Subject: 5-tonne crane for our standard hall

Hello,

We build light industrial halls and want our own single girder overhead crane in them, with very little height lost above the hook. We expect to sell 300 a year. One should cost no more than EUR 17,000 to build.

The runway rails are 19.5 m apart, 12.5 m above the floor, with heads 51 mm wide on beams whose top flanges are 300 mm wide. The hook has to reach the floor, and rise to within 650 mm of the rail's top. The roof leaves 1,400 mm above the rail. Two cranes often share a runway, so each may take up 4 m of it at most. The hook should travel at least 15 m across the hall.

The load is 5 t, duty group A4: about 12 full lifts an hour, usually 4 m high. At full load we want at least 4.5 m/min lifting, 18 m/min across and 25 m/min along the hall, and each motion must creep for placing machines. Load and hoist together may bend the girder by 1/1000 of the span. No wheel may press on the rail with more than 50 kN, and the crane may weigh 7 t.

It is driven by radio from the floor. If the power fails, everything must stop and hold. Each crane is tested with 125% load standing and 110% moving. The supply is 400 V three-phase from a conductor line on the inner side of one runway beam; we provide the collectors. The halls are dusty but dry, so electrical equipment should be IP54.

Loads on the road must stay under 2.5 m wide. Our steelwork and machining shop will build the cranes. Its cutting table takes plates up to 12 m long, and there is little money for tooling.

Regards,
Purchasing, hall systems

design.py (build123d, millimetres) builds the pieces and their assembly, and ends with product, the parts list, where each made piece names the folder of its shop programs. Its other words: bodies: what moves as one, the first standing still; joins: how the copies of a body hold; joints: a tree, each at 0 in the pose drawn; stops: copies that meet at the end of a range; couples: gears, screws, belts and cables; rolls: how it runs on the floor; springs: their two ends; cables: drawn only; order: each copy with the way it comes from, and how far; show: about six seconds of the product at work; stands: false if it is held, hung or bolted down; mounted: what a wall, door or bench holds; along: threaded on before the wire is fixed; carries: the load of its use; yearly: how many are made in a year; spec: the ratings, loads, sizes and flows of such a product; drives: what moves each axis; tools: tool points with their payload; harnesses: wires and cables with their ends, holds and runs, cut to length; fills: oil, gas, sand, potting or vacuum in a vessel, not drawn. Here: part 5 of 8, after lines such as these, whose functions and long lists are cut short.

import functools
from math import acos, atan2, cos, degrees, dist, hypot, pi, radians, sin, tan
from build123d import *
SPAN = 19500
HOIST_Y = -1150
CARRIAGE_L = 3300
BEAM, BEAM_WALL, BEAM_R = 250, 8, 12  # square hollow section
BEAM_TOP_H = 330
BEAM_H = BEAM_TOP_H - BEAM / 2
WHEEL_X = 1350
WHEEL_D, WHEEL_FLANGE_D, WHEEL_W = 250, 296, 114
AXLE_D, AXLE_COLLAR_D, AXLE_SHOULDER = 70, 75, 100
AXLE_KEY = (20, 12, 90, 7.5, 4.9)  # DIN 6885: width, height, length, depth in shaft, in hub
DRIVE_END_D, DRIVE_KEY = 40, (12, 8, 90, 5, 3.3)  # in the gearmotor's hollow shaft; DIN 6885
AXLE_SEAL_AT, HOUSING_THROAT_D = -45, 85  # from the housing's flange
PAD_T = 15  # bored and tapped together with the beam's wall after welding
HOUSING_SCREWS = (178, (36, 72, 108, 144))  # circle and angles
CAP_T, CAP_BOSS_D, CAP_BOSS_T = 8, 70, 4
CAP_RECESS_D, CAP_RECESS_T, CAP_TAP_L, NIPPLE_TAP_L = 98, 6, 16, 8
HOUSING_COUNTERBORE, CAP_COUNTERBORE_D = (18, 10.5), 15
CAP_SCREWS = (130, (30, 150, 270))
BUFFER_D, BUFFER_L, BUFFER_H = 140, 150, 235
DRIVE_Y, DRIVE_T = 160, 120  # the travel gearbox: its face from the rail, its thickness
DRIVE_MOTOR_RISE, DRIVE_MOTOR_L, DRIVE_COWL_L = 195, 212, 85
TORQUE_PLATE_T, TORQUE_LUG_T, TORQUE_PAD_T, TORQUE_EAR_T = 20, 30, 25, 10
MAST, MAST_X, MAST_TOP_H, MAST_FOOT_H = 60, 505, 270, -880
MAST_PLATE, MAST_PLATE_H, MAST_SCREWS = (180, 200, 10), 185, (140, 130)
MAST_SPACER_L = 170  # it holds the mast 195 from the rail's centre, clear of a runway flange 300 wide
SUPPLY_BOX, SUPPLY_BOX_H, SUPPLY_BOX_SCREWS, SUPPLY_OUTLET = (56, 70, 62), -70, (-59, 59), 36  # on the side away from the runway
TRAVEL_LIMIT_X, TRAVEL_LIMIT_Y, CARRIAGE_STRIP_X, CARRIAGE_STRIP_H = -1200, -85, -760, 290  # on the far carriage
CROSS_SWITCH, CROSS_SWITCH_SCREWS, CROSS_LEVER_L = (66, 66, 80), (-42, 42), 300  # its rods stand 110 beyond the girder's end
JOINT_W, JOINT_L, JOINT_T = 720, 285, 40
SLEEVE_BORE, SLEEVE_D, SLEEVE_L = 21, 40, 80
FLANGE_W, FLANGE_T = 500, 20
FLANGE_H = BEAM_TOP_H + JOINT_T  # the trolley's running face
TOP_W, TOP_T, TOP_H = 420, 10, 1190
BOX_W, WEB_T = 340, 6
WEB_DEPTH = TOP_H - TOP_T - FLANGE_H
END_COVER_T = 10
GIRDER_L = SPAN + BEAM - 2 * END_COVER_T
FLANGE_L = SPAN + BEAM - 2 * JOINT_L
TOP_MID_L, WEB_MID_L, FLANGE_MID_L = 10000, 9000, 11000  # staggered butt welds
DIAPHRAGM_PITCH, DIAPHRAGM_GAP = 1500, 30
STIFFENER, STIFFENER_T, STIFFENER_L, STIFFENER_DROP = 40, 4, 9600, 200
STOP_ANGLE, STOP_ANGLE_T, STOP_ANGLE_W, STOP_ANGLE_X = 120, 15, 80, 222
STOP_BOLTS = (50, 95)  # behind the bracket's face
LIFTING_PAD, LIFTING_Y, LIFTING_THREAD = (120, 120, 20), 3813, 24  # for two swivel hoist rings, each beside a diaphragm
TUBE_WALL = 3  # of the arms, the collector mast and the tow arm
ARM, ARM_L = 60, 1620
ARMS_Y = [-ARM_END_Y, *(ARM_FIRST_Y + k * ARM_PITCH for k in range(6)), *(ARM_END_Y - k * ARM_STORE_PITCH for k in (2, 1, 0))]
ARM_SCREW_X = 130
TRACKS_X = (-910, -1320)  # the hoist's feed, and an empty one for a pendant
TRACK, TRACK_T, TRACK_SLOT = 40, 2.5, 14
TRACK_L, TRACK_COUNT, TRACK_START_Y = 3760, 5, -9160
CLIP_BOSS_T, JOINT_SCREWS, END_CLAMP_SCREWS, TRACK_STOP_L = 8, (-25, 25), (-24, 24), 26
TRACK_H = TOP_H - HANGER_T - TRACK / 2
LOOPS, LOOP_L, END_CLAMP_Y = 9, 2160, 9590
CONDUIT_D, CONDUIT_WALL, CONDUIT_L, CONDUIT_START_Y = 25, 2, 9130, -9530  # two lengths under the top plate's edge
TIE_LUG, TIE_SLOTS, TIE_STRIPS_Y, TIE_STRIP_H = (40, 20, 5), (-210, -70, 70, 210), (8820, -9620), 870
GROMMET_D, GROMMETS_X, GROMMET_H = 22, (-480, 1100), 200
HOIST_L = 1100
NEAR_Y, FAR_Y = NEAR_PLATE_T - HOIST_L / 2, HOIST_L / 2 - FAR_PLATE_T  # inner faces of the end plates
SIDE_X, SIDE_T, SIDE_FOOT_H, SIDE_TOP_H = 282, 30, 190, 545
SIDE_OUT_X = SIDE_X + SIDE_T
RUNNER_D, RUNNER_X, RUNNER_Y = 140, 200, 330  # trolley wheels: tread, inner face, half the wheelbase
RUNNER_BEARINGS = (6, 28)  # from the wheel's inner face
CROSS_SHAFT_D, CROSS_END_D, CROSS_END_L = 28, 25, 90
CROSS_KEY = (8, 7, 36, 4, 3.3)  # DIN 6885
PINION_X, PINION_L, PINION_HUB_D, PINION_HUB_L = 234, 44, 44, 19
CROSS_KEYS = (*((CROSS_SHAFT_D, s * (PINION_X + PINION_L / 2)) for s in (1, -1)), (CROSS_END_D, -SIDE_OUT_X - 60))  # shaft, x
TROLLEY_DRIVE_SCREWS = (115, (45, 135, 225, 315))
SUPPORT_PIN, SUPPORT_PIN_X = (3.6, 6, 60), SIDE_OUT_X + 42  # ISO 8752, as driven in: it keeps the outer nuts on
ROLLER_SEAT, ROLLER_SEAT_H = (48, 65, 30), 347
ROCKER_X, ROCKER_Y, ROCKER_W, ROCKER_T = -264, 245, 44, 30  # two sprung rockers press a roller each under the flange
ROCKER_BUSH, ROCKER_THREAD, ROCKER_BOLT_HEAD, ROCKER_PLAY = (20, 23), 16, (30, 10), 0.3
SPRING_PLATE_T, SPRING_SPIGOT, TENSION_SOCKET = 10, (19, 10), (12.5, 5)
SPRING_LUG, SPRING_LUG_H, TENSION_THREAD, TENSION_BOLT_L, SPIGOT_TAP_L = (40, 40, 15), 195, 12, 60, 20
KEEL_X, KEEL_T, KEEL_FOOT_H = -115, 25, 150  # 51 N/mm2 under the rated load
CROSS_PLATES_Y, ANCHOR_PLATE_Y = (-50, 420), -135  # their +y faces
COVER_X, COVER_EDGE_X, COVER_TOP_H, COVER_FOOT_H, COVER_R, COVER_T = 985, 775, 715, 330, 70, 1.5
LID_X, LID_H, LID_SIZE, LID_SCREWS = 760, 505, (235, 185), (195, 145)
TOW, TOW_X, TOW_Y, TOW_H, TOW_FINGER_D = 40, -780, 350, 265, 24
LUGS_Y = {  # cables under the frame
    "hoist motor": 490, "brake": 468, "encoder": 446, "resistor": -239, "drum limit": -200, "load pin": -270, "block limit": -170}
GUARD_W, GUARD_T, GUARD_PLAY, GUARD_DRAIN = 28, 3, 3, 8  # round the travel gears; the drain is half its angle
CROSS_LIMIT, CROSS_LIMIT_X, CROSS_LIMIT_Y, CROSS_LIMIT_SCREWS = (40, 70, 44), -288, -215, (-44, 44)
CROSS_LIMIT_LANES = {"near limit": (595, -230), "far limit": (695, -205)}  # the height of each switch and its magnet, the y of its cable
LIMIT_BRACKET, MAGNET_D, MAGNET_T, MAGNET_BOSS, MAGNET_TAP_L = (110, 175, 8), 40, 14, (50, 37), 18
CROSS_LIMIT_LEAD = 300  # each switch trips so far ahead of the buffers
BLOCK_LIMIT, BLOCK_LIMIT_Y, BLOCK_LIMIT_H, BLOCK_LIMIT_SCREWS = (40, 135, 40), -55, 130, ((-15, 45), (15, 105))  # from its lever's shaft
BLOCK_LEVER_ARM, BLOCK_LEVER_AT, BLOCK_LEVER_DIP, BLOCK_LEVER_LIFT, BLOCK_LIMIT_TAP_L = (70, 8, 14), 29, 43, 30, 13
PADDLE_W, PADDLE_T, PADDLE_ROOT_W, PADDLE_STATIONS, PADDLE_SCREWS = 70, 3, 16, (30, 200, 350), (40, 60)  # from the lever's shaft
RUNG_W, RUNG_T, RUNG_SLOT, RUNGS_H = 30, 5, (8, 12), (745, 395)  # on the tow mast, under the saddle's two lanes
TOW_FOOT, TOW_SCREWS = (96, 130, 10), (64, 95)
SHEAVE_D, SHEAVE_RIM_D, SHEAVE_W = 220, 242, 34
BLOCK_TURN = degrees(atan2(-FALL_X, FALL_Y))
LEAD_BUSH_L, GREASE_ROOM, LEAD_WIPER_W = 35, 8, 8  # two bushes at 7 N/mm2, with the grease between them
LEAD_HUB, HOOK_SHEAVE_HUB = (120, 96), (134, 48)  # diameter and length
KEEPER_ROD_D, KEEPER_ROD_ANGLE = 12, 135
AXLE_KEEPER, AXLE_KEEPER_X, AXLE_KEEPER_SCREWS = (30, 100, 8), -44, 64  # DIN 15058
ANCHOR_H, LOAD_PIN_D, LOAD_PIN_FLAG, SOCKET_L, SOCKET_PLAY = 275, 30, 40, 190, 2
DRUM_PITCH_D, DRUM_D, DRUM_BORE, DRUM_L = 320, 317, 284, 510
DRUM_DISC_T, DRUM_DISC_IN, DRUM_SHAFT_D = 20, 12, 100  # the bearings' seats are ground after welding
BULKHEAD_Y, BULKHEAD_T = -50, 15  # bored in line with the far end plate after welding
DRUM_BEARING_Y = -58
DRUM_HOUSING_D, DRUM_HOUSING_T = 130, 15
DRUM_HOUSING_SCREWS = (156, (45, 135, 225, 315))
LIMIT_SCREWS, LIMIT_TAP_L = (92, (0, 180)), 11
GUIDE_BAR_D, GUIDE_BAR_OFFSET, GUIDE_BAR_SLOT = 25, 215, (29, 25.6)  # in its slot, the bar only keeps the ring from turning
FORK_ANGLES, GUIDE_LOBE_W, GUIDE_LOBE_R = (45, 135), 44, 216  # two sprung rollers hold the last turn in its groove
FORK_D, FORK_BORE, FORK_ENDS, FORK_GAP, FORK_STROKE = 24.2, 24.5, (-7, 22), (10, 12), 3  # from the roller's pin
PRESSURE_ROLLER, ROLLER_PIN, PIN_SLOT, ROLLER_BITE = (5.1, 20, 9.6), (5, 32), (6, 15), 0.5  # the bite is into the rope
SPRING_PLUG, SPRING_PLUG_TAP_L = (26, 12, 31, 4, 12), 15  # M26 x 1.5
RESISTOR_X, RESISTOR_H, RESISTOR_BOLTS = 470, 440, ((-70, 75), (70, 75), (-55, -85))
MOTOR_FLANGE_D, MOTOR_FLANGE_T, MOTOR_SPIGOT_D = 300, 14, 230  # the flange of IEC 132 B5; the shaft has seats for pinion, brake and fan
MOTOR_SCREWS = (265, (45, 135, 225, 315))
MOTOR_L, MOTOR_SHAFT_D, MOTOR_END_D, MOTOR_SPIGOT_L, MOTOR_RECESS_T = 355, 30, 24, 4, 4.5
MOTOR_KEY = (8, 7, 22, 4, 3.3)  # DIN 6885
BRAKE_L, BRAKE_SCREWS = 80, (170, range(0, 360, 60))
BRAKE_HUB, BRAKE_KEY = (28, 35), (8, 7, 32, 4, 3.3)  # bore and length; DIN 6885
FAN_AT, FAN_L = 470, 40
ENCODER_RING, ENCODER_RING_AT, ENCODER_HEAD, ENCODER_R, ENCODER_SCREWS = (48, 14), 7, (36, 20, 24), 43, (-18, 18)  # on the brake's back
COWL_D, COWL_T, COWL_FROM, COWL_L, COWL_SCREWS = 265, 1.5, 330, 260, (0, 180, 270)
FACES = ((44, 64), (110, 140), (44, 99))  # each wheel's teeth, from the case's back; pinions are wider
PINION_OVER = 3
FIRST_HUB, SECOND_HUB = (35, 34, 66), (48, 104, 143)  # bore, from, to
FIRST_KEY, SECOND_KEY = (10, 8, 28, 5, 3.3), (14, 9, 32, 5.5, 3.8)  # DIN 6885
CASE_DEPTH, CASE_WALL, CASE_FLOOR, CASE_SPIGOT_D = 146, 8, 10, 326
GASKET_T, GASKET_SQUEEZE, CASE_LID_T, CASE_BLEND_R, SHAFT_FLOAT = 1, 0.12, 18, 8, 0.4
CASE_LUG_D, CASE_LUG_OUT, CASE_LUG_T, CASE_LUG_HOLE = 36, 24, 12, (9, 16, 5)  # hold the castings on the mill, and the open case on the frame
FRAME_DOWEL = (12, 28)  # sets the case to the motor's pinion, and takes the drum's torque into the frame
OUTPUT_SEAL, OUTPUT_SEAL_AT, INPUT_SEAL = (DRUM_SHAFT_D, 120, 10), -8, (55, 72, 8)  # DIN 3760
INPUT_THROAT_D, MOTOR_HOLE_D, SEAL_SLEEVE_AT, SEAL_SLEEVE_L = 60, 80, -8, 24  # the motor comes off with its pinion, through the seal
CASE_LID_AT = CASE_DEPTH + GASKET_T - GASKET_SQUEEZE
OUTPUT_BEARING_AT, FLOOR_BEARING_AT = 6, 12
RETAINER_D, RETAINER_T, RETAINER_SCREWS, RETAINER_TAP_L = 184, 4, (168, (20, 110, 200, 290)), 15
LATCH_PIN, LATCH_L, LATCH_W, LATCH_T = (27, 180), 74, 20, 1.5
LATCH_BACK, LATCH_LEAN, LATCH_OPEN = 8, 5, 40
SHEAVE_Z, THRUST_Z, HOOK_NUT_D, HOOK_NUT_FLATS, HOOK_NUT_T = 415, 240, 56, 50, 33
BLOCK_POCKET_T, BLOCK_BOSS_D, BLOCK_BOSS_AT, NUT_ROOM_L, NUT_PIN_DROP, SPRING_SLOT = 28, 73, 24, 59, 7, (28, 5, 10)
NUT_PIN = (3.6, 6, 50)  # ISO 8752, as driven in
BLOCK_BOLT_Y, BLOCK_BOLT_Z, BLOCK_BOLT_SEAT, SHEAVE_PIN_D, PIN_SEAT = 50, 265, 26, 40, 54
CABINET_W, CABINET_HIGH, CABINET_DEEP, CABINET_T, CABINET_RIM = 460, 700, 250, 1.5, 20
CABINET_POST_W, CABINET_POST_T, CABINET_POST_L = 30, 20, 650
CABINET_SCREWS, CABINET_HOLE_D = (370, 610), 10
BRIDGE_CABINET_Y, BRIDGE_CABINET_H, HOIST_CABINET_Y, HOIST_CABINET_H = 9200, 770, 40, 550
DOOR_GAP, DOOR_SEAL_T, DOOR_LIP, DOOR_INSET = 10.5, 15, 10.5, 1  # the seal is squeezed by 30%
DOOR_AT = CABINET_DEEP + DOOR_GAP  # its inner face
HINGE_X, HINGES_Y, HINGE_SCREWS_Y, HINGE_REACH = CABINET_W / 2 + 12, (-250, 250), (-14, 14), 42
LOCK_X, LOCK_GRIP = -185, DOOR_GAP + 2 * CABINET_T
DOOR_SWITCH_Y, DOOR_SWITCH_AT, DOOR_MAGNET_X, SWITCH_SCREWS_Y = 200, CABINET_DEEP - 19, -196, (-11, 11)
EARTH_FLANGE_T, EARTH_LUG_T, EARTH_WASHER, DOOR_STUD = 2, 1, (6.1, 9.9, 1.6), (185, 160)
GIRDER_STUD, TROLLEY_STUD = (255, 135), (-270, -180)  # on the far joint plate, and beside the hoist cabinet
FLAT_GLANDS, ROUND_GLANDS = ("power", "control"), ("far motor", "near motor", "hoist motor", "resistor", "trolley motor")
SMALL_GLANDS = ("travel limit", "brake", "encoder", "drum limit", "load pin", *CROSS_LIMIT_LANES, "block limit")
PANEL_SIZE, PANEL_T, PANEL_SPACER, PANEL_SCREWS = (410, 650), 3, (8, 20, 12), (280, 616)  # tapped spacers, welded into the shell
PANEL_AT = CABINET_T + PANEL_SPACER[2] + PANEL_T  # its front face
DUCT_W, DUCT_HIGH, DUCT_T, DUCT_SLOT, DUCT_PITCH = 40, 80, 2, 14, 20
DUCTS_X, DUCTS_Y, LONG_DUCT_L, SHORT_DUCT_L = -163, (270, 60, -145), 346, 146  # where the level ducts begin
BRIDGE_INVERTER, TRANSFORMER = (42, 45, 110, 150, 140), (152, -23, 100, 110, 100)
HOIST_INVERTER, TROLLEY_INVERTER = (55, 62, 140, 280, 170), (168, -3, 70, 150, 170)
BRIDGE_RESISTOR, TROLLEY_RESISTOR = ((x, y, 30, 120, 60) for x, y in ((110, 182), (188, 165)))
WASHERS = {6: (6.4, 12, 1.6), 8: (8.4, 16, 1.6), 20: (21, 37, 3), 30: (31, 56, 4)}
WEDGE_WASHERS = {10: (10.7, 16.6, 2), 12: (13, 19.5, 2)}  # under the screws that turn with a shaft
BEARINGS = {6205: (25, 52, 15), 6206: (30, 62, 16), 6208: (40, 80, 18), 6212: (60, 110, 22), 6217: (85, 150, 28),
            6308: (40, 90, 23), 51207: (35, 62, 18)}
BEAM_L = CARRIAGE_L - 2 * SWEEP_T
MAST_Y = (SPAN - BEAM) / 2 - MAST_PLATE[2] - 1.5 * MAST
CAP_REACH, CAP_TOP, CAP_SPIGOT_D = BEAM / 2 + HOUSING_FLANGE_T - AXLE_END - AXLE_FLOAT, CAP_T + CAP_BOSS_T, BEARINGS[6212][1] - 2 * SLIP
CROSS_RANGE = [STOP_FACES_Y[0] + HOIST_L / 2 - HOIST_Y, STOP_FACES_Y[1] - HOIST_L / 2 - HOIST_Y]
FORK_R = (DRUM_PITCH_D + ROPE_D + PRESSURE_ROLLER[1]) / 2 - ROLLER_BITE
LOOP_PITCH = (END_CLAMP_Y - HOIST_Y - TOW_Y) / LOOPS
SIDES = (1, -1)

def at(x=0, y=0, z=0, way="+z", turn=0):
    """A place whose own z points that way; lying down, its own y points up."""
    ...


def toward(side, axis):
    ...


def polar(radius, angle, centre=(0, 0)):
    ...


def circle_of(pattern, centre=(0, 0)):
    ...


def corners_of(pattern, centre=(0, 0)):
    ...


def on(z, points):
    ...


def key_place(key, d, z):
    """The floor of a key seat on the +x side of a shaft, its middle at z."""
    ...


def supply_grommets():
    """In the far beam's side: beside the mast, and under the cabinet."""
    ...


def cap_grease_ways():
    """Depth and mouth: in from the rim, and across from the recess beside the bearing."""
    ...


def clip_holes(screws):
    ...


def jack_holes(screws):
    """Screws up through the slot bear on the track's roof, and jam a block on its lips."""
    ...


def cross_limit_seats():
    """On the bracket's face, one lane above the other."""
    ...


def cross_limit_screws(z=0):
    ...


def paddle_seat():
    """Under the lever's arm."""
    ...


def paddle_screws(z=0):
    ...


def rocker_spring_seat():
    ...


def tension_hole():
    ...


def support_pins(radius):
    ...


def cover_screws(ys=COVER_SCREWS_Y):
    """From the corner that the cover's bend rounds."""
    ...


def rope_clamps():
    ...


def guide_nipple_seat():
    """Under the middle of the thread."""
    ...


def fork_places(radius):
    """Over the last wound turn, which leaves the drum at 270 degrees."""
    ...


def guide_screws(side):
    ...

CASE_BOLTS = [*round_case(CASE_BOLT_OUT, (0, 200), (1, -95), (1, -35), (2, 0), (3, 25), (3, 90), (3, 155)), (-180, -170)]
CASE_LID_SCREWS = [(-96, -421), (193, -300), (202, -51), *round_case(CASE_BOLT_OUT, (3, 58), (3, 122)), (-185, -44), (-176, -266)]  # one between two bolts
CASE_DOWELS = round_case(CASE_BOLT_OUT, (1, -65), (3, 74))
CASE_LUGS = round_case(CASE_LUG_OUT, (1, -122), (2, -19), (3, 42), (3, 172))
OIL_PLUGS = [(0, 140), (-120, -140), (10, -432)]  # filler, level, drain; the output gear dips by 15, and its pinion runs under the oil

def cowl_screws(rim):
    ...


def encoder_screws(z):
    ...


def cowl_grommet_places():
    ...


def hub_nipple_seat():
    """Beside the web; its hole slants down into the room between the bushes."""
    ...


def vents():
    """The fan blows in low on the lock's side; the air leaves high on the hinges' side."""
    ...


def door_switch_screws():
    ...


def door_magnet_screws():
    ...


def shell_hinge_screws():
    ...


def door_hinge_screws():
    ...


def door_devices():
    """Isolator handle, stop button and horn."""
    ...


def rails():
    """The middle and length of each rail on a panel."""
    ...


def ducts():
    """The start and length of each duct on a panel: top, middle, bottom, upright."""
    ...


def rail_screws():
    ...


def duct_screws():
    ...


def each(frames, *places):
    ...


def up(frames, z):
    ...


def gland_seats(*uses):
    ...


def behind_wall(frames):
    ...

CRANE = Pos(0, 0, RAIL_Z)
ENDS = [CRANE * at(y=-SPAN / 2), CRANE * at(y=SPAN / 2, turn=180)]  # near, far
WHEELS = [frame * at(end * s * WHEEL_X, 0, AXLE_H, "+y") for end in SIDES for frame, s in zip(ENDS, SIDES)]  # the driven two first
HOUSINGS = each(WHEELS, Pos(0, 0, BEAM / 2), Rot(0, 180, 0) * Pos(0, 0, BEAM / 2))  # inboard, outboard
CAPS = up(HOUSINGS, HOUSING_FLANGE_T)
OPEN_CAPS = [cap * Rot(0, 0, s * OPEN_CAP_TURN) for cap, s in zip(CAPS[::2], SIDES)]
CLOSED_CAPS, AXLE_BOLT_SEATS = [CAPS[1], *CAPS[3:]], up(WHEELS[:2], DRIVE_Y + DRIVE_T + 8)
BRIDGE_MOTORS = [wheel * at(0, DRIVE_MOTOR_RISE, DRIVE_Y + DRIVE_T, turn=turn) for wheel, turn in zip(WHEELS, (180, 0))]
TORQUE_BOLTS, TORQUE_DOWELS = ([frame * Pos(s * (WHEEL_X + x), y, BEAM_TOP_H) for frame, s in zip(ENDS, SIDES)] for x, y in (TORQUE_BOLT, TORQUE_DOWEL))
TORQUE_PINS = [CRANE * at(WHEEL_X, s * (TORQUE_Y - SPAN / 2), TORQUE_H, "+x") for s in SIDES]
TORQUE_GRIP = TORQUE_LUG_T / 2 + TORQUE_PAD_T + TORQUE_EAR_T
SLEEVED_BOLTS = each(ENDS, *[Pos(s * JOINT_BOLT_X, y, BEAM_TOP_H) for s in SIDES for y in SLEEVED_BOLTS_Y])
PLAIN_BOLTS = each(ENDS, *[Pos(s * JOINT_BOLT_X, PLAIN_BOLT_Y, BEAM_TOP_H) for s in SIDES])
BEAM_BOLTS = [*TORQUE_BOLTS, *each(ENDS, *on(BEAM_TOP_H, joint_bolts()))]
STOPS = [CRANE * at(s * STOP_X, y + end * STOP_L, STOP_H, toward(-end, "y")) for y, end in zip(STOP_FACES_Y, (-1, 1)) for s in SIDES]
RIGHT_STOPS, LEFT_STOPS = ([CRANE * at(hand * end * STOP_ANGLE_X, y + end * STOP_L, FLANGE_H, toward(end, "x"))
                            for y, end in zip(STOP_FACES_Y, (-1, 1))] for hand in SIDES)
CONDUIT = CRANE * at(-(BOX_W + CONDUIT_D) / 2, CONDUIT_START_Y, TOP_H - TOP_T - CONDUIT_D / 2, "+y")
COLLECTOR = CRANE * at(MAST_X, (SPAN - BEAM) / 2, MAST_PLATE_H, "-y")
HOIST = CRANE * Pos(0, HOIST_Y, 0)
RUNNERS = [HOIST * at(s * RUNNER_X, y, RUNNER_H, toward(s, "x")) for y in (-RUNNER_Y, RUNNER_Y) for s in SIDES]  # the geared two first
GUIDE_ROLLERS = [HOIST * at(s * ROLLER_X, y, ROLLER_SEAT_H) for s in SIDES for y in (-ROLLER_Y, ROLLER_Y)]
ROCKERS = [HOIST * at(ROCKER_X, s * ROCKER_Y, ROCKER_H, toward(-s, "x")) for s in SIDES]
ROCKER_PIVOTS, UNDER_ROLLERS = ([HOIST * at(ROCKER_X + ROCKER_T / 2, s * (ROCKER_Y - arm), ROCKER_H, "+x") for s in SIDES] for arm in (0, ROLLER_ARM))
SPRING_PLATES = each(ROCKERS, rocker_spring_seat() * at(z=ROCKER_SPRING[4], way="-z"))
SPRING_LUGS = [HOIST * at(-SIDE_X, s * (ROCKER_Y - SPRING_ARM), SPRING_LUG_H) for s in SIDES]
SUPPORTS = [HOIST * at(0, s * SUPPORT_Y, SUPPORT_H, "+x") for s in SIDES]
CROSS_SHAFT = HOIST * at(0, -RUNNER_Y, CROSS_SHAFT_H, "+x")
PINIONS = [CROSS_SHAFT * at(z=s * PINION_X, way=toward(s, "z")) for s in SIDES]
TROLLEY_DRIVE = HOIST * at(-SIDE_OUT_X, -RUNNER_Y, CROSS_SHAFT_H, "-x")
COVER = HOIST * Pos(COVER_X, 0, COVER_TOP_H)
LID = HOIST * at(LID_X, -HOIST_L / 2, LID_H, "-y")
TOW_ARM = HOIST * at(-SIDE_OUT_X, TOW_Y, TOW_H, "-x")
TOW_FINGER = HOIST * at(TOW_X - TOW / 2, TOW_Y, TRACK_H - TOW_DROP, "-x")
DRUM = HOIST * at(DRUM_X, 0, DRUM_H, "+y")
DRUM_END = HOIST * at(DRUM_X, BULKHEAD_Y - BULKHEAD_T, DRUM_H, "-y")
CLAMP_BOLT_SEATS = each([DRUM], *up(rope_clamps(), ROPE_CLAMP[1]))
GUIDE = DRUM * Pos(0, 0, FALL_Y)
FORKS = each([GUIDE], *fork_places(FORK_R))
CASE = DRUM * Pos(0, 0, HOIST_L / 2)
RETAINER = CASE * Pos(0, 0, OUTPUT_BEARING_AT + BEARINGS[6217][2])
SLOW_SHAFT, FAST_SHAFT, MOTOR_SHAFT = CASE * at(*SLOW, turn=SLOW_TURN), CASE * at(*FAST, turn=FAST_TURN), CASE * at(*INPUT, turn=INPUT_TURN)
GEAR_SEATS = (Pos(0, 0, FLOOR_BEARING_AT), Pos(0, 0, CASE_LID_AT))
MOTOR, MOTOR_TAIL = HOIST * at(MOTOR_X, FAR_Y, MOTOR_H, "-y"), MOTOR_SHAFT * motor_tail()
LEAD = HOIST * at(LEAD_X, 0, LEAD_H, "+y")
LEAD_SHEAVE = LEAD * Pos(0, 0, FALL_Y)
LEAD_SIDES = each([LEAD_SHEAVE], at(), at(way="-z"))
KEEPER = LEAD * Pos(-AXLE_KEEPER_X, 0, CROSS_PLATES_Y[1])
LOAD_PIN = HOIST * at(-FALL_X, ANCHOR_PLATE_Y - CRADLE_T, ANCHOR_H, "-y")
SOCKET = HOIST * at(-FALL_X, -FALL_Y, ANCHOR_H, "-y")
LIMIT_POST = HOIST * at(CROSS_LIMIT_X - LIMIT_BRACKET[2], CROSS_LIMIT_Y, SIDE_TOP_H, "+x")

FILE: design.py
MAGNETS = [HOIST * at(-BOX_W / 2, CROSS_LIMIT_Y + end + s * CROSS_LIMIT_LEAD, h, "-x")
           for end, s, (h, _) in zip(CROSS_RANGE, SIDES, CROSS_LIMIT_LANES.values())]
BLOCK_LIMIT_SEAT = HOIST * at(KEEL_X - KEEL_T, BLOCK_LIMIT_Y, BLOCK_LIMIT_H, "-x")
BLOCK_LEVER = HOIST * at(KEEL_X - KEEL_T - BLOCK_LIMIT[2] / 2, BLOCK_LIMIT_Y, BLOCK_LIMIT_H, "+y", BLOCK_LEVER_DIP)
DRUM_SIDE_CABLES = ("hoist motor", "brake", "encoder", "resistor", "drum limit")
KEEL_CABLES = (*DRUM_SIDE_CABLES, "load pin")
LUGS = [  # the plate that carries it, its cable, its place
    *(("Counter side plate", use, at(TIE_LUG[0] / 2 - SIDE_OUT_X, LUGS_Y[use], SIDE_FOOT_H, "-y", 180)) for use in KEEL_CABLES),
    ("Counter side plate", "block limit", at(-SIDE_X - SIDE_T / 2, LUGS_Y["block limit"], SIDE_FOOT_H, "-y", 180)),
    *(("Counter side plate", use, at(-SIDE_OUT_X, y, h, "-y", 90)) for use, (_, y) in CROSS_LIMIT_LANES.items() for h in (280, 375, 470)),
    *(("Keel plate", use, at(KEEL_X - KEEL_T / 2, LUGS_Y[use], KEEL_FOOT_H, "-y", 180)) for use in KEEL_CABLES),
    *(("Drum side plate", use, at(SIDE_X + SIDE_T / 2, LUGS_Y[use], SIDE_FOOT_H, "-y", 180)) for use in DRUM_SIDE_CABLES),
    ("Bulkhead", "drum limit", at(600, BULKHEAD_Y - BULKHEAD_T, 350, "-y", 55) * Rot(90, 0, 0))]

BLOCK = at(y=HOIST_Y, turn=BLOCK_TURN)
SHEAVE = BLOCK * at(z=SHEAVE_Z, way="+x")
SHEAVE_SIDES = each([SHEAVE], at(), at(way="-z"))
HOOK_NUT = BLOCK * Pos(0, 0, THRUST_Z + BEARINGS[51207][2])
LATCH = BLOCK * Pos(LATCH_PIN[0], 0, LATCH_PIN[1]) * Rot(0, -LATCH_LEAN, 0)

CABINETS = [CRANE * at(-BOX_W / 2 - CABINET_POST_T, BRIDGE_CABINET_Y, BRIDGE_CABINET_H, "-x"),
            HOIST * at(-SIDE_OUT_X - CABINET_POST_T, HOIST_CABINET_Y, HOIST_CABINET_H, "-x")]
CABINET_POSTS = each(CABINETS, *[Pos(s * CABINET_SCREWS[0] / 2, 0, -CABINET_POST_T) for s in SIDES])
BRIDGE_PANEL, HOIST_PANEL = PANELS = up(CABINETS, PANEL_AT)
HINGES = each(CABINETS, *[Pos(HINGE_X, y, DOOR_AT) for y in HINGES_Y])
LOCKS = each(CABINETS, Pos(LOCK_X, 0, DOOR_AT + CABINET_T))
HANDLE_SEAT, BUTTON_SEAT, HORN_SEAT = each(CABINETS[:1], *door_devices())
CABINET_STUDS = (at(CABINET_W / 2 - CABINET_T, DUCTS_Y[2], 145, "-x"), at(*DOOR_STUD, DOOR_AT, "-z"), at(-CABINET_W / 2, -70, 70, "-x"))  # inside, door, outside
EARTH_STUDS = [*each(CABINETS[:1], *CABINET_STUDS), ENDS[1] * Pos(*GIRDER_STUD, FLANGE_H),
               *each(CABINETS[1:], *CABINET_STUDS), CABINETS[1] * Pos(*TROLLEY_STUD, -CABINET_POST_T)]
DUCTS = [each(PANELS, place) for place, _ in ducts()]
SUPPLY_BOX_SEAT = CRANE * at(MAST_X, MAST_Y - MAST / 2, SUPPLY_BOX_H, "-y")
TRAVEL_LIMIT = CRANE * at(TRAVEL_LIMIT_X, SPAN / 2 - TRAVEL_LIMIT_Y, BEAM_TOP_H, turn=-90)
HANGERS = [CRANE * at(x, y, TRACK_H, "+y") for x in TRACKS_X for y in ARMS_Y]
TRACK_JOINTS = [CRANE * at(x, TRACK_START_Y + k * TRACK_L, TRACK_H, "+y") for x in TRACKS_X for k in range(1, TRACK_COUNT)]
TRACK_STOPS = [CRANE * at(x, TRACK_START_Y + y, TRACK_H, "+y")
               for x, y in (*((x, TRACK_STOP_L / 2) for x in TRACKS_X), (TRACKS_X[1], TRACK_COUNT * TRACK_L - TRACK_STOP_L / 2))]
SADDLES = [CRANE * at(TRACKS_X[0], END_CLAMP_Y - k * LOOP_PITCH, TRACK_H, "+y") for k in range(LOOPS + 1)]

PLACES = {
    "Middle top plate": [CRANE * at(z=TOP_H - TOP_T)],
    "Near top plate": [CRANE * at(0, -(GIRDER_L + TOP_MID_L) / 4, TOP_H - TOP_T)],
    "Far top plate": [CRANE * at(0, (GIRDER_L + TOP_MID_L) / 4, TOP_H - TOP_T)],
    "Lifting pad": [CRANE * at(0, s * LIFTING_Y, TOP_H - TOP_T - LIFTING_PAD[2]) for s in (-1, 1)],
    "Diaphragm": [CRANE * at(0, y + WEB_T / 2, TOP_H - TOP_T, "-y") for y in range(-SPAN // 2, SPAN // 2 + 1, DIAPHRAGM_PITCH)],
    "Middle web": [CRANE * at(s * (BOX_W / 2 - WEB_T), 0, FLANGE_H + WEB_DEPTH / 2, toward(s, "x")) for s in SIDES],
    "End web": [CRANE * at(s * (BOX_W / 2 - WEB_T), end * (GIRDER_L + WEB_MID_L) / 4, FLANGE_H + WEB_DEPTH / 2, toward(s, "x"), 90 + 90 * end)
                for s in SIDES for end in (-1, 1)],
    "Web stiffener": [CRANE * at(s * (BOX_W / 2 - WEB_T - STIFFENER), end * STIFFENER_L / 2, TOP_H - TOP_T - STIFFENER_DROP, toward(-s, "y"), -90)
                      for s in SIDES for end in (-1, 1)],
    "Middle bottom plate": [CRANE * at(z=FLANGE_H - FLANGE_T)],
    "Near bottom plate": [CRANE * at(0, -(FLANGE_L + FLANGE_MID_L) / 4, FLANGE_H - FLANGE_T)],
    "Far bottom plate": [CRANE * at(0, (FLANGE_L + FLANGE_MID_L) / 4, FLANGE_H - FLANGE_T)],
    "Joint plate": up(ENDS, BEAM_TOP_H),
    "End cover": each(ENDS, at(0, END_COVER_T - BEAM / 2, FLANGE_H, "-y")),
    "Right stop bracket": RIGHT_STOPS,
    "Left stop bracket": LEFT_STOPS,
    "Stop bolt": each(RIGHT_STOPS + LEFT_STOPS, *[at(back, STOP_ANGLE_T, 0, "+y") for back in STOP_BOLTS]),
    "Trolley buffer": STOPS,
    "Buffer nut": each(STOPS, at(z=-STOP_ANGLE_T, way="-z")),

    "Near carriage beam": up(ENDS[:1], BEAM_H),
    "Far carriage beam": up(ENDS[1:], BEAM_H),
    "Bearing pad": up(HOUSINGS, -BEAM_WALL - PAD_T),
    "Sweep plate": each(ENDS, *[at(s * BEAM_L / 2, way=toward(s, "x")) for s in SIDES]),
    "Bridge buffer": each(ENDS, *[at(s * CARRIAGE_L / 2, 0, BUFFER_H, toward(s, "x")) for s in SIDES]),
    "Bridge buffer nut": each(ENDS, *[at(s * BEAM_L / 2, 0, BUFFER_H, toward(-s, "x")) for s in SIDES]),
    "Shear disc": up(ENDS, BEAM_TOP_H),
    "Bridge wheel": WHEELS,
    "Driven axle": WHEELS[:2],
    "Idle axle": WHEELS[2:],
    "Wheel key": each(WHEELS, key_place(AXLE_KEY, AXLE_D, 0)),
    "Drive key": each(WHEELS[:2], key_place(DRIVE_KEY, DRIVE_END_D, DRIVE_Y + DRIVE_T / 2)),
    "Wheel spacer": up(WHEELS, WHEEL_W / 2),
    "Axle bearing inner": up(HOUSINGS, AXLE_SHOULDER - BEAM / 2),
    "Axle bearing outer": up(HOUSINGS, AXLE_SHOULDER - BEAM / 2),
    "Bearing housing": HOUSINGS,
    "Axle seal": up(HOUSINGS, AXLE_SEAL_AT),
    "Housing screw": each(CAPS, *on(-HOUSING_COUNTERBORE[1], circle_of(HOUSING_SCREWS))),
    "Open bearing cap": OPEN_CAPS,
    "Cap seal": up(OPEN_CAPS, CAP_RECESS_T - CAP_REACH),
    "Closed bearing cap": CLOSED_CAPS,
    "Cap screw": each(CAPS, *on(CAP_T, circle_of(CAP_SCREWS))),
    "Grease nipple": [*up(CLOSED_CAPS, CAP_TOP), *each(OPEN_CAPS, cap_grease_ways()[0][1]), LEAD_SHEAVE * hub_nipple_seat(), GUIDE * guide_nipple_seat()],
    "Bridge gearmotor": up(WHEELS[:2], DRIVE_Y),
    "Bridge gearmotor hub": up(WHEELS[:2], DRIVE_Y),
    "Bridge motor": BRIDGE_MOTORS,
    "Bridge motor cowl": up(BRIDGE_MOTORS, DRIVE_MOTOR_L),
    "Axle end washer": up(WHEELS[:2], DRIVE_Y + DRIVE_T + 2),
    "Axle end bolt": up(AXLE_BOLT_SEATS, WEDGE_WASHERS[12][2]),
    "Locking washer": AXLE_BOLT_SEATS + CLAMP_BOLT_SEATS,
    "Torque plate": [CRANE * at(WHEEL_X, -s * SPAN / 2, BEAM_TOP_H + TORQUE_PLATE_T / 2, toward(s, "z")) for s in SIDES],
    "Torque ear": each(TORQUE_PINS, at(z=-TORQUE_GRIP), at(z=TORQUE_GRIP - TORQUE_EAR_T)),
    "Torque pad": each(TORQUE_PINS, *[at(z=s * TORQUE_LUG_T / 2, way=toward(s, "z")) for s in SIDES]),
    "Torque pin": each(TORQUE_PINS, at(z=-TORQUE_GRIP, way="-z")),
    "Torque nut": up(TORQUE_PINS, TORQUE_GRIP),
    "Torque dowel": up(TORQUE_DOWELS, -BEAM_WALL),
    "Torque plate bolt": up(TORQUE_BOLTS, TORQUE_PLATE_T),
    "Bolt sleeve": up(SLEEVED_BOLTS, JOINT_T),
    "Long joint bolt": up(SLEEVED_BOLTS, JOINT_T + SLEEVE_L),
    "Short joint bolt": up(PLAIN_BOLTS, JOINT_T + WASHERS[20][2]),
    "Joint washer": [*each(BEAM_BOLTS, at(z=-BEAM_WALL, way="-z")), *up(PLAIN_BOLTS, JOINT_T)],
    "Joint nut": each(BEAM_BOLTS, at(z=-BEAM_WALL - WASHERS[20][2], way="-z")),
    "Collector plate": [COLLECTOR],
    "Mast spacer": [CRANE * at(MAST_X, MAST_Y + MAST, MAST_TOP_H - MAST_SPACER_L)],
    "Collector mast": [CRANE * at(MAST_X, MAST_Y, MAST_FOOT_H)],
    "Collector bolt": each([COLLECTOR], *on(MAST_PLATE[2], corners_of(MAST_SCREWS))),
    "Supply box": [SUPPLY_BOX_SEAT],
    "Supply box screw": [SUPPLY_BOX_SEAT * Pos(0, y, 3) for y in SUPPLY_BOX_SCREWS],
    "Supply grommet": each(up(ENDS[1:], BEAM_H), *supply_grommets()),
    "Travel limit switch": [TRAVEL_LIMIT],
    "Travel limit cross": [TRAVEL_LIMIT],
    "Travel limit screw": [TRAVEL_LIMIT * Pos(0, y, 6) for y in CROSS_SWITCH_SCREWS],

    "Festoon arm": [CRANE * at(TOP_W / 2, y, TOP_H + ARM / 2, "-x") for y in ARMS_Y],
    "Arm screw": [CRANE * at(s * ARM_SCREW_X, y, TOP_H + TUBE_WALL) for y in ARMS_Y for s in SIDES],
    "C track": [CRANE * at(x, TRACK_START_Y + k * TRACK_L, TRACK_H, "+y") for x in TRACKS_X for k in range(TRACK_COUNT)],
    "Track joint": TRACK_JOINTS,
    "Track hanger": HANGERS,
    "Hanger screw": [CRANE * at(x, y, TOP_H + TUBE_WALL) for x in TRACKS_X for y in ARMS_Y],
    "Clip screw": up([*each(HANGERS, *clip_holes([0])), *each(TRACK_JOINTS, *clip_holes(JOINT_SCREWS))], 12 - CLIP_BOSS_T),
    "Track stop": TRACK_STOPS,
    "Jack screw": up([*each(TRACK_STOPS, *jack_holes([0])), *each(SADDLES[:1], *jack_holes(END_CLAMP_SCREWS))], 45 - TRACK + 2 * TRACK_T),
    "End clamp": SADDLES[:1],
    "Cable carrier": SADDLES[1:-1],
    "Tow carrier": SADDLES[-1:],
    "Conduit": each([CONDUIT], at(), at(z=CONDUIT_L)),
    "Conduit bush": each([CONDUIT], at(z=2 * CONDUIT_L), at(way="-z")),
    "Tie strip": [*(CRANE * at(-BOX_W / 2, y, TIE_STRIP_H, "-y", 90) for y in TIE_STRIPS_Y),
                  CRANE * at(CARRIAGE_STRIP_X, (SPAN - BEAM) / 2, CARRIAGE_STRIP_H, "-z")],
    "Tie lug": [HOIST * place for _, _, place in LUGS],
    "Grommet": [CRANE * at(x, s * (BEAM - SPAN) / 2, GROMMET_H, toward(s, "y")) for s in SIDES for x in GROMMETS_X],
    "Tow foot": [TOW_ARM],
    "Tow beam": up([TOW_ARM], TOW_FOOT[2]),
    "Tow mast": [HOIST * at(TOW_X, TOW_Y, TOW_H)],
    "Cable rung": [HOIST * at(TOW_X, TOW_Y - TOW / 2, h, "-y") for h in RUNGS_H],
    "Tow finger": [TOW_FINGER],
    "Tow nut": [TOW_FINGER * at(z=-TOW, way="-z")],
    "Tow bolt": each([TOW_ARM], *on(TOW_FOOT[2], corners_of(TOW_SCREWS))),

    "Drum side plate": [HOIST * at(SIDE_X, way="+x")],
    "Counter side plate": [HOIST * at(-SIDE_OUT_X, way="+x")],
    "Near end plate": [HOIST * at(y=NEAR_Y, way="-y")],
    "Far end plate": [HOIST * at(y=HOIST_L / 2, way="-y")],
    "Bulkhead": [HOIST * at(y=BULKHEAD_Y, way="-y")],
    "Torsion box": [HOIST],
    "Tie bar": [COVER * screw * at(z=-COVER_T, turn=turn) for screw, turn in zip(cover_screws([0]), (0, -90))],
    "Cover lug": [COVER * screw * at(z=-COVER_T, turn=turn) for screw, turn in zip(cover_screws()[2::3], (-90, 90))],
    "Cross plate": [HOIST * at(y=y, way="-y") for y in CROSS_PLATES_Y],
    "Anchor plate": [HOIST * at(y=ANCHOR_PLATE_Y, way="-y")],
    "Keel plate": [HOIST * at(KEEL_X - KEEL_T, way="+x")],
    "Rope keeper rod": [LEAD * Pos(*polar((SHEAVE_RIM_D + KEEPER_ROD_D) / 2 + 3, 180 - KEEPER_ROD_ANGLE), CROSS_PLATES_Y[0])],
    "Striker plate": [HOIST * at(y=y, way="-y") for y in (NEAR_Y, HOIST_L / 2)],
    "Roller seat": up(GUIDE_ROLLERS, -ROLLER_SEAT[2]),
    "Rocker": ROCKERS,
    "Rocker bush": up(ROCKER_PIVOTS, -ROCKER_T),
    "Rocker washer": up(ROCKER_PIVOTS, -ROCKER_T - WASHERS[20][2]),
    "Rocker bolt": up(ROCKER_PIVOTS, ROCKER_PLAY),
    "Spigot screw": each(ROCKERS, rocker_spring_seat()),
    "Rocker spring": SPRING_PLATES,
    "Spring plate": SPRING_PLATES,
    "Spring lug": SPRING_LUGS,
    "Tension bolt": each(SPRING_PLATES, at(z=TENSION_SOCKET[1] - SPRING_PLATE_T - TENSION_BOLT_L, way="-z")),
    "Tension nut": each(SPRING_LUGS, tension_hole() * at(z=-SPRING_LUG[2], way="-z")),
    "Gear guard": up(RUNNERS[:2], SIDE_X - RUNNER_X - GUARD_W),
    "Limit bracket": [LIMIT_POST],
    "Cross limit switch": each([LIMIT_POST], *cross_limit_seats()),
    "Cross limit screw": each([LIMIT_POST], *cross_limit_screws(8)),
    "Magnet boss": MAGNETS,
    "Limit magnet": up(MAGNETS[:1], MAGNET_BOSS[1]),
    "Far limit magnet": up(MAGNETS[1:], MAGNET_BOSS[1]),  # its other pole is out, as its switch opens in the other direction
    "Magnet screw": up(MAGNETS, MAGNET_BOSS[1] + MAGNET_T - 9),
    "Block limit switch": [BLOCK_LIMIT_SEAT],
    "Block limit lever": [BLOCK_LEVER],
    "Limit paddle": [BLOCK_LEVER * paddle_seat()],
    "Paddle screw": each([BLOCK_LEVER * paddle_seat()], *paddle_screws(PADDLE_T)),
    "Block limit screw": each([BLOCK_LIMIT_SEAT], *on(15, BLOCK_LIMIT_SCREWS)),
    "Roller stud": GUIDE_ROLLERS + UNDER_ROLLERS,
    "Track roller": GUIDE_ROLLERS + UNDER_ROLLERS,
    "Roller nut": each(GUIDE_ROLLERS, at(z=-ROLLER_SEAT[2], way="-z")) + each(UNDER_ROLLERS, at(z=-ROCKER_T, way="-z", turn=90)),
    "Support shaft": SUPPORTS,
    "Support nut": each(SUPPORTS, at(z=SIDE_OUT_X), at(z=-SIDE_X), at(z=-SIDE_OUT_X, way="-z")),
    "Support pin": each(SUPPORTS, *support_pins(-SUPPORT_PIN[2] / 2)),
    "Geared trolley wheel": RUNNERS[:2],
    "Plain trolley wheel": RUNNERS[2:],
    "Stub axle": RUNNERS,
    "Trolley bearing inner": each(RUNNERS, *[at(z=z) for z in RUNNER_BEARINGS]),
    "Trolley bearing outer": each(RUNNERS, *[at(z=z) for z in RUNNER_BEARINGS]),
    "Stub circlip": each(RUNNERS, at(z=RUNNER_BEARINGS[0], way="-z")),
    "Stub washer": up(RUNNERS, SIDE_OUT_X - RUNNER_X),
    "Stub nut": up(RUNNERS, SIDE_OUT_X - RUNNER_X + WASHERS[30][2]),
    "Cross shaft": [CROSS_SHAFT],
    "Cross shaft key": [CROSS_SHAFT * key_place(CROSS_KEY, d, x) for d, x in CROSS_KEYS],
    "Travel pinion": PINIONS,
    "Pinion set screw": each(PINIONS, at(-CROSS_SHAFT_D / 2 - 8, 0, 9, "-x")),
    "Cross bearing inner": up(PINIONS, SIDE_X - PINION_X),
    "Cross bearing outer": up(PINIONS, SIDE_X - PINION_X),
    "Trolley gearmotor": [TROLLEY_DRIVE],
    "Trolley gearmotor hub": [CROSS_SHAFT * at(z=-SIDE_OUT_X, way="-z")],
    "Cross shaft screw": up([TROLLEY_DRIVE], CROSS_END_L + 8 + WEDGE_WASHERS[10][2]),
    "Cross shaft washer": up([TROLLEY_DRIVE], CROSS_END_L + 8),
    "Gearmotor bolt": each([TROLLEY_DRIVE], *on(10, circle_of(TROLLEY_DRIVE_SCREWS))),
    "Hoist cover": [COVER],
    "Inspection lid": [LID],
    "Cover screw": [*each([COVER], *cover_screws()), *each([LID], *on(COVER_T, corners_of(LID_SCREWS)))],

    "Drum tube": [DRUM],
    "Drum disc": each([DRUM], at(z=DRUM_DISC_IN), at(z=DRUM_L - DRUM_DISC_IN, way="-z")),
    "Drum shaft": [DRUM],
    "Rope clamp": each([DRUM], *rope_clamps()),
    "Rope clamp bolt": up(CLAMP_BOLT_SEATS, WEDGE_WASHERS[12][2]),
    "Drum bearing inner": up([DRUM], DRUM_BEARING_Y),
    "Drum bearing outer": up([DRUM], DRUM_BEARING_Y),
    "Drum bearing housing": [DRUM_END],
    "Drum housing bolt": each([DRUM_END], *on(DRUM_HOUSING_T, circle_of(DRUM_HOUSING_SCREWS))),
    "Geared limit switch": up([DRUM_END], DRUM_HOUSING_T),
    "Limit switch shaft": up([DRUM_END], DRUM_HOUSING_T),
    "Limit switch screw": each([DRUM_END], *on(DRUM_HOUSING_T + 8, circle_of(LIMIT_SCREWS))),
    "Rope guide": [GUIDE],
    "Rope guide cap": [GUIDE],
    "Guide screw": each([GUIDE], *up(guide_screws(1), WASHERS[6][2])),
    "Guide washer": each([GUIDE], *guide_screws(1), *guide_screws(-1)),
    "Guide nut": each([GUIDE], *up(guide_screws(-1), WASHERS[6][2])),
    "Roller fork": FORKS,
    "Pressure roller": each(FORKS, at(y=-PRESSURE_ROLLER[2] / 2, way="+y")),
    "Roller pin": each(FORKS, at(y=1 - FORK_D / 2, way="+y")),
    "Fork spring": each(FORKS, at(z=GUIDE_LOBE_R - SPRING_PLUG[1] - FORK_R, way="-z")),
    "Spring plug": each([GUIDE], *fork_places(GUIDE_LOBE_R)),
    "Guide bar": [DRUM * at(GUIDE_BAR_OFFSET, 0, BULKHEAD_Y)],
    "Guide bar bolt": each([DRUM], at(GUIDE_BAR_OFFSET, 0, BULKHEAD_Y - BULKHEAD_T, "-z"), at(GUIDE_BAR_OFFSET, 0, HOIST_L / 2)),
    "Braking resistor": [HOIST * at(RESISTOR_X, NEAR_Y, RESISTOR_H, "+y", 180)],
    "Resistor bolt": [HOIST * at(RESISTOR_X + x, -HOIST_L / 2, RESISTOR_H + h, "-y") for x, h in RESISTOR_BOLTS],

    "Gear case": [CASE],
    "Case screw": each([CASE], *on(CASE_LUG_T, CASE_LUGS)),
    "Output seal": up([CASE], OUTPUT_SEAL_AT),
    "Input seal": [MOTOR_SHAFT],
    "Output bearing inner": up([CASE], OUTPUT_BEARING_AT),
    "Output bearing outer": up([CASE], OUTPUT_BEARING_AT),
    "Bearing retainer": [RETAINER],
    "Retainer screw": each([RETAINER], *on(RETAINER_T, circle_of(RETAINER_SCREWS))),

    "Output gear": [CASE],
    "Output gear circlip": up([CASE], FACES[2][1]),
    "Slow pinion shaft": [SLOW_SHAFT],
    "Second gear": [SLOW_SHAFT],
    "Second gear key": [SLOW_SHAFT * key_place(SECOND_KEY, SECOND_HUB[0], sum(SECOND_HUB[1:]) / 2)],
    "Slow bearing inner": each([SLOW_SHAFT], *GEAR_SEATS),
    "Slow bearing outer": each([SLOW_SHAFT], *GEAR_SEATS),
    "Fast pinion shaft": [FAST_SHAFT],
    "First gear": [FAST_SHAFT],
    "First gear key": [FAST_SHAFT * key_place(FIRST_KEY, FIRST_HUB[0], sum(FIRST_HUB[1:]) / 2)],
    "Fast bearing inner": each([FAST_SHAFT], *GEAR_SEATS),
    "Fast bearing outer": each([FAST_SHAFT], *GEAR_SEATS),
    "Motor pinion": [MOTOR_SHAFT],
    "Motor key": [MOTOR_SHAFT * key_place(MOTOR_KEY, MOTOR_END_D, sum(FACES[0]) / 2)],
    "Motor pinion circlip": up([MOTOR_SHAFT], FACES[0][1] + PINION_OVER),
    "Case dowel": each([CASE], *on(CASE_DEPTH - 14, CASE_DOWELS)),
    "Frame dowel": [CASE * Pos(*CASE_DOWELS[0], -FRAME_DOWEL[1] / 2)],
    "Gear case gasket": up([CASE], CASE_DEPTH),
    "Gear case lid": up([CASE], CASE_LID_AT),
    "Case bolt": each([CASE], *on(CASE_LID_AT + CASE_LID_T, CASE_BOLTS)),
    "Lid screw": each([CASE], *on(CASE_LID_AT + CASE_LID_T, CASE_LID_SCREWS)),
    "Breather plug": each([CASE], *on(CASE_LID_AT + CASE_LID_T, OIL_PLUGS[:1])),
    "Oil plug": each([CASE], *on(CASE_LID_AT + CASE_LID_T, OIL_PLUGS[1:])),
    "Hoist motor": [MOTOR],
    "Hoist motor shaft": [MOTOR_SHAFT],
    "Seal sleeve": up([MOTOR_SHAFT], SEAL_SLEEVE_AT),
    "Motor bolt": each([MOTOR], *on(MOTOR_FLANGE_T, circle_of(MOTOR_SCREWS))),
    "Hoist brake": up([MOTOR], MOTOR_L),
    "Brake disc": up([MOTOR_TAIL], MOTOR_L),
    "Brake screw": each([MOTOR], *on(MOTOR_L + BRAKE_L, circle_of(BRAKE_SCREWS))),
    "Brake key": [MOTOR_TAIL * key_place(BRAKE_KEY, BRAKE_HUB[0], MOTOR_L + BRAKE_HUB[1] / 2)],
    "Brake circlip": up([MOTOR_TAIL], MOTOR_L + BRAKE_HUB[1]),
    "Encoder head": up([MOTOR], MOTOR_L + BRAKE_L),
    "Encoder ring": up([MOTOR_TAIL], MOTOR_L + BRAKE_L + ENCODER_RING_AT),
    "Encoder screw": each([MOTOR], *encoder_screws(MOTOR_L + BRAKE_L + 3)),
    "Fan key": [MOTOR_TAIL * key_place(MOTOR_KEY, MOTOR_END_D, FAN_AT + FAN_L / 2)],
    "Fan circlip": up([MOTOR_TAIL], FAN_AT + FAN_L),
    "Motor fan": up([MOTOR_TAIL], FAN_AT),
    "Fan cowl": up([MOTOR], COWL_FROM),
    "Cowl screw": each([MOTOR], *cowl_screws(COWL_FROM)),
    "Cowl grommet": each(up([MOTOR], COWL_FROM), *cowl_grommet_places()),

    "Lead sheave": [LEAD_SHEAVE],
    "Lead sheave bush": up(LEAD_SIDES, GREASE_ROOM / 2),
    "Lead sheave wiper": up(LEAD_SIDES, LEAD_HUB[1] / 2 - LEAD_WIPER_W),
    "Lead axle": [LEAD],
    "Axle keeper": [KEEPER],
    "Keeper bolt": [*(KEEPER * Pos(0, s * AXLE_KEEPER_SCREWS / 2, AXLE_KEEPER[2]) for s in SIDES), LOAD_PIN * Pos(LOAD_PIN_FLAG, 0, 8)],
    "Load pin": [LOAD_PIN],
    "Wedge socket": [SOCKET],
    "Block cheek": each([BLOCK], at(), at(turn=180)),
    "Block bolt": [BLOCK * at(BLOCK_BOLT_SEAT, s * BLOCK_BOLT_Y, BLOCK_BOLT_Z, "+x") for s in SIDES],
    "Block nut": [BLOCK * at(-BLOCK_BOLT_SEAT, s * BLOCK_BOLT_Y, BLOCK_BOLT_Z, "-x") for s in SIDES],
    "Hook sheave": [SHEAVE],
    "Sheave pin": [SHEAVE],
    "Sheave bearing inner": up(SHEAVE_SIDES, 2),
    "Sheave bearing outer": up(SHEAVE_SIDES, 2),
    "Sheave circlip": up(SHEAVE_SIDES, PIN_SEAT),
    "Thrust housing washer": up([BLOCK], THRUST_Z),
    "Thrust shaft washer": up([BLOCK], THRUST_Z + BEARINGS[51207][2] / 2),
    "Hook": [BLOCK],
    "Hook nut": [HOOK_NUT],
    "Hook nut pin": [HOOK_NUT * at(0, -NUT_PIN[2] / 2, HOOK_NUT_T - NUT_PIN_DROP, "+y")],
    "Hook latch": [LATCH],
    "Latch rivet": [LATCH * at(y=LATCH_W / 2, way="+y")],
    "Latch spring": [LATCH],

    "Bridge cabinet post": CABINET_POSTS[:2],
    "Hoist cabinet post": CABINET_POSTS[2:],
    "Cabinet shell": CABINETS,
    "Cabinet roof": each(CABINETS, at(y=CABINET_HIGH / 2)),
    "Bridge cabinet floor": each(CABINETS[:1], at(y=-CABINET_HIGH / 2, turn=180)),
    "Hoist cabinet floor": each(CABINETS[1:], at(y=-CABINET_HIGH / 2, turn=180)),
    "Bridge cabinet door": CABINETS[:1],
    "Hoist cabinet door": CABINETS[1:],
    "Door seal": up(CABINETS, DOOR_AT - DOOR_SEAL_T),
    "Hinge fixed leaf": HINGES,
    "Hinge door leaf": HINGES,
    "Door screw": each(CABINETS, *door_hinge_screws()),
    "Hinge screw": each(HINGES, *[at(4, y, -HINGE_REACH, "+x") for y in HINGE_SCREWS_Y]),
    "Hinge nut": each(CABINETS, *shell_hinge_screws()),
    "Lock housing": LOCKS,
    "Lock spindle": LOCKS,
    "Lock nut": behind_wall(LOCKS),
    "Lock cam": up(LOCKS, -LOCK_GRIP),
    "Cam screw": each(LOCKS, at(z=-LOCK_GRIP - 4, way="-z")),
    "Filter fan": each(CABINETS, vents()[0]),
    "Outlet filter": each(CABINETS, vents()[1]),
    "Door switch": each(CABINETS, at(CABINET_T - CABINET_W / 2, DOOR_SWITCH_Y, DOOR_SWITCH_AT, "+x")),
    "Door magnet": each(CABINETS, at(DOOR_MAGNET_X, DOOR_SWITCH_Y, DOOR_AT)),
    "Switch screw": each(CABINETS, *door_switch_screws(), *door_magnet_screws()),
    "Isolator plate": [HANDLE_SEAT],
    "Isolator handle": [HANDLE_SEAT],
    "Stop button": [BUTTON_SEAT],
    "Stop button head": [BUTTON_SEAT],
    "Horn": [HORN_SEAT],
    "Device nut": behind_wall([HANDLE_SEAT, BUTTON_SEAT, HORN_SEAT]),
    "Earth stud": EARTH_STUDS,
    "Earth washer": up(EARTH_STUDS, EARTH_FLANGE_T + EARTH_LUG_T),
    "Earth nut": up(EARTH_STUDS, EARTH_FLANGE_T + EARTH_LUG_T + EARTH_WASHER[2]),
    "Tie mount": each(CABINETS, at(CABINET_T - CABINET_W / 2, DOOR_SWITCH_Y, 130, "+x", 90), at(CABINET_W / 2 - CABINET_T, -105, 160, "-x", 90),
                        at(CABINET_W / 2 - CABINET_T, -60, 212, "-x"), at(DOOR_STUD[0], 60, DOOR_AT, "-z", 90)),
    "Flat cable gland": gland_seats(*FLAT_GLANDS),
    "Round cable gland": gland_seats(*ROUND_GLANDS),
    "Supply gland": gland_seats("supply"),
    "Small gland": gland_seats(*SMALL_GLANDS),
    "Aerial": gland_seats("aerial"),
    "Large gland nut": behind_wall(gland_seats(*FLAT_GLANDS)),
    "Gland nut": behind_wall(gland_seats(*ROUND_GLANDS, "supply")),
    "Small gland nut": behind_wall(gland_seats(*SMALL_GLANDS, "aerial")),
    "Panel spacer": each(CABINETS, *on(CABINET_T, corners_of(PANEL_SCREWS))),
    "Bridge panel": [BRIDGE_PANEL],
    "Hoist panel": [HOIST_PANEL],
    "Panel screw": each(PANELS, *on(0, corners_of(PANEL_SCREWS))),
    "Cabinet washer": each(CABINETS, *on(CABINET_T, corners_of(CABINET_SCREWS))),
    "Cabinet bolt": each(CABINETS, *on(CABINET_T + WASHERS[8][2], corners_of(CABINET_SCREWS))),
    "DIN rail": each(PANELS, rails()[0][0], rails()[1][0]),
    "Terminal rail": each(PANELS, rails()[2][0]),
    "Rail screw": up(each(PANELS, *rail_screws()), 1),
    "Long duct": DUCTS[0] + DUCTS[2],
    "Short duct": DUCTS[1],
    "Upright duct": DUCTS[3],
    "Long duct cover": up(DUCTS[0] + DUCTS[2], DUCT_HIGH),
    "Short duct cover": up(DUCTS[1], DUCT_HIGH),
    "Upright duct cover": up(DUCTS[3], DUCT_HIGH),
    "Duct screw": up(each(PANELS, *duct_screws()), DUCT_T),
    "Bridge inverter": [BRIDGE_PANEL * Pos(*BRIDGE_INVERTER[:2])],
    "Control transformer": [BRIDGE_PANEL * Pos(*TRANSFORMER[:2])],
    "Hoist inverter": [HOIST_PANEL * Pos(*HOIST_INVERTER[:2])],
    "Trolley inverter": [HOIST_PANEL * Pos(*TROLLEY_INVERTER[:2])],
    "Travel resistor": [BRIDGE_PANEL * Pos(*BRIDGE_RESISTOR[:2]), HOIST_PANEL * Pos(*TROLLEY_RESISTOR[:2])],
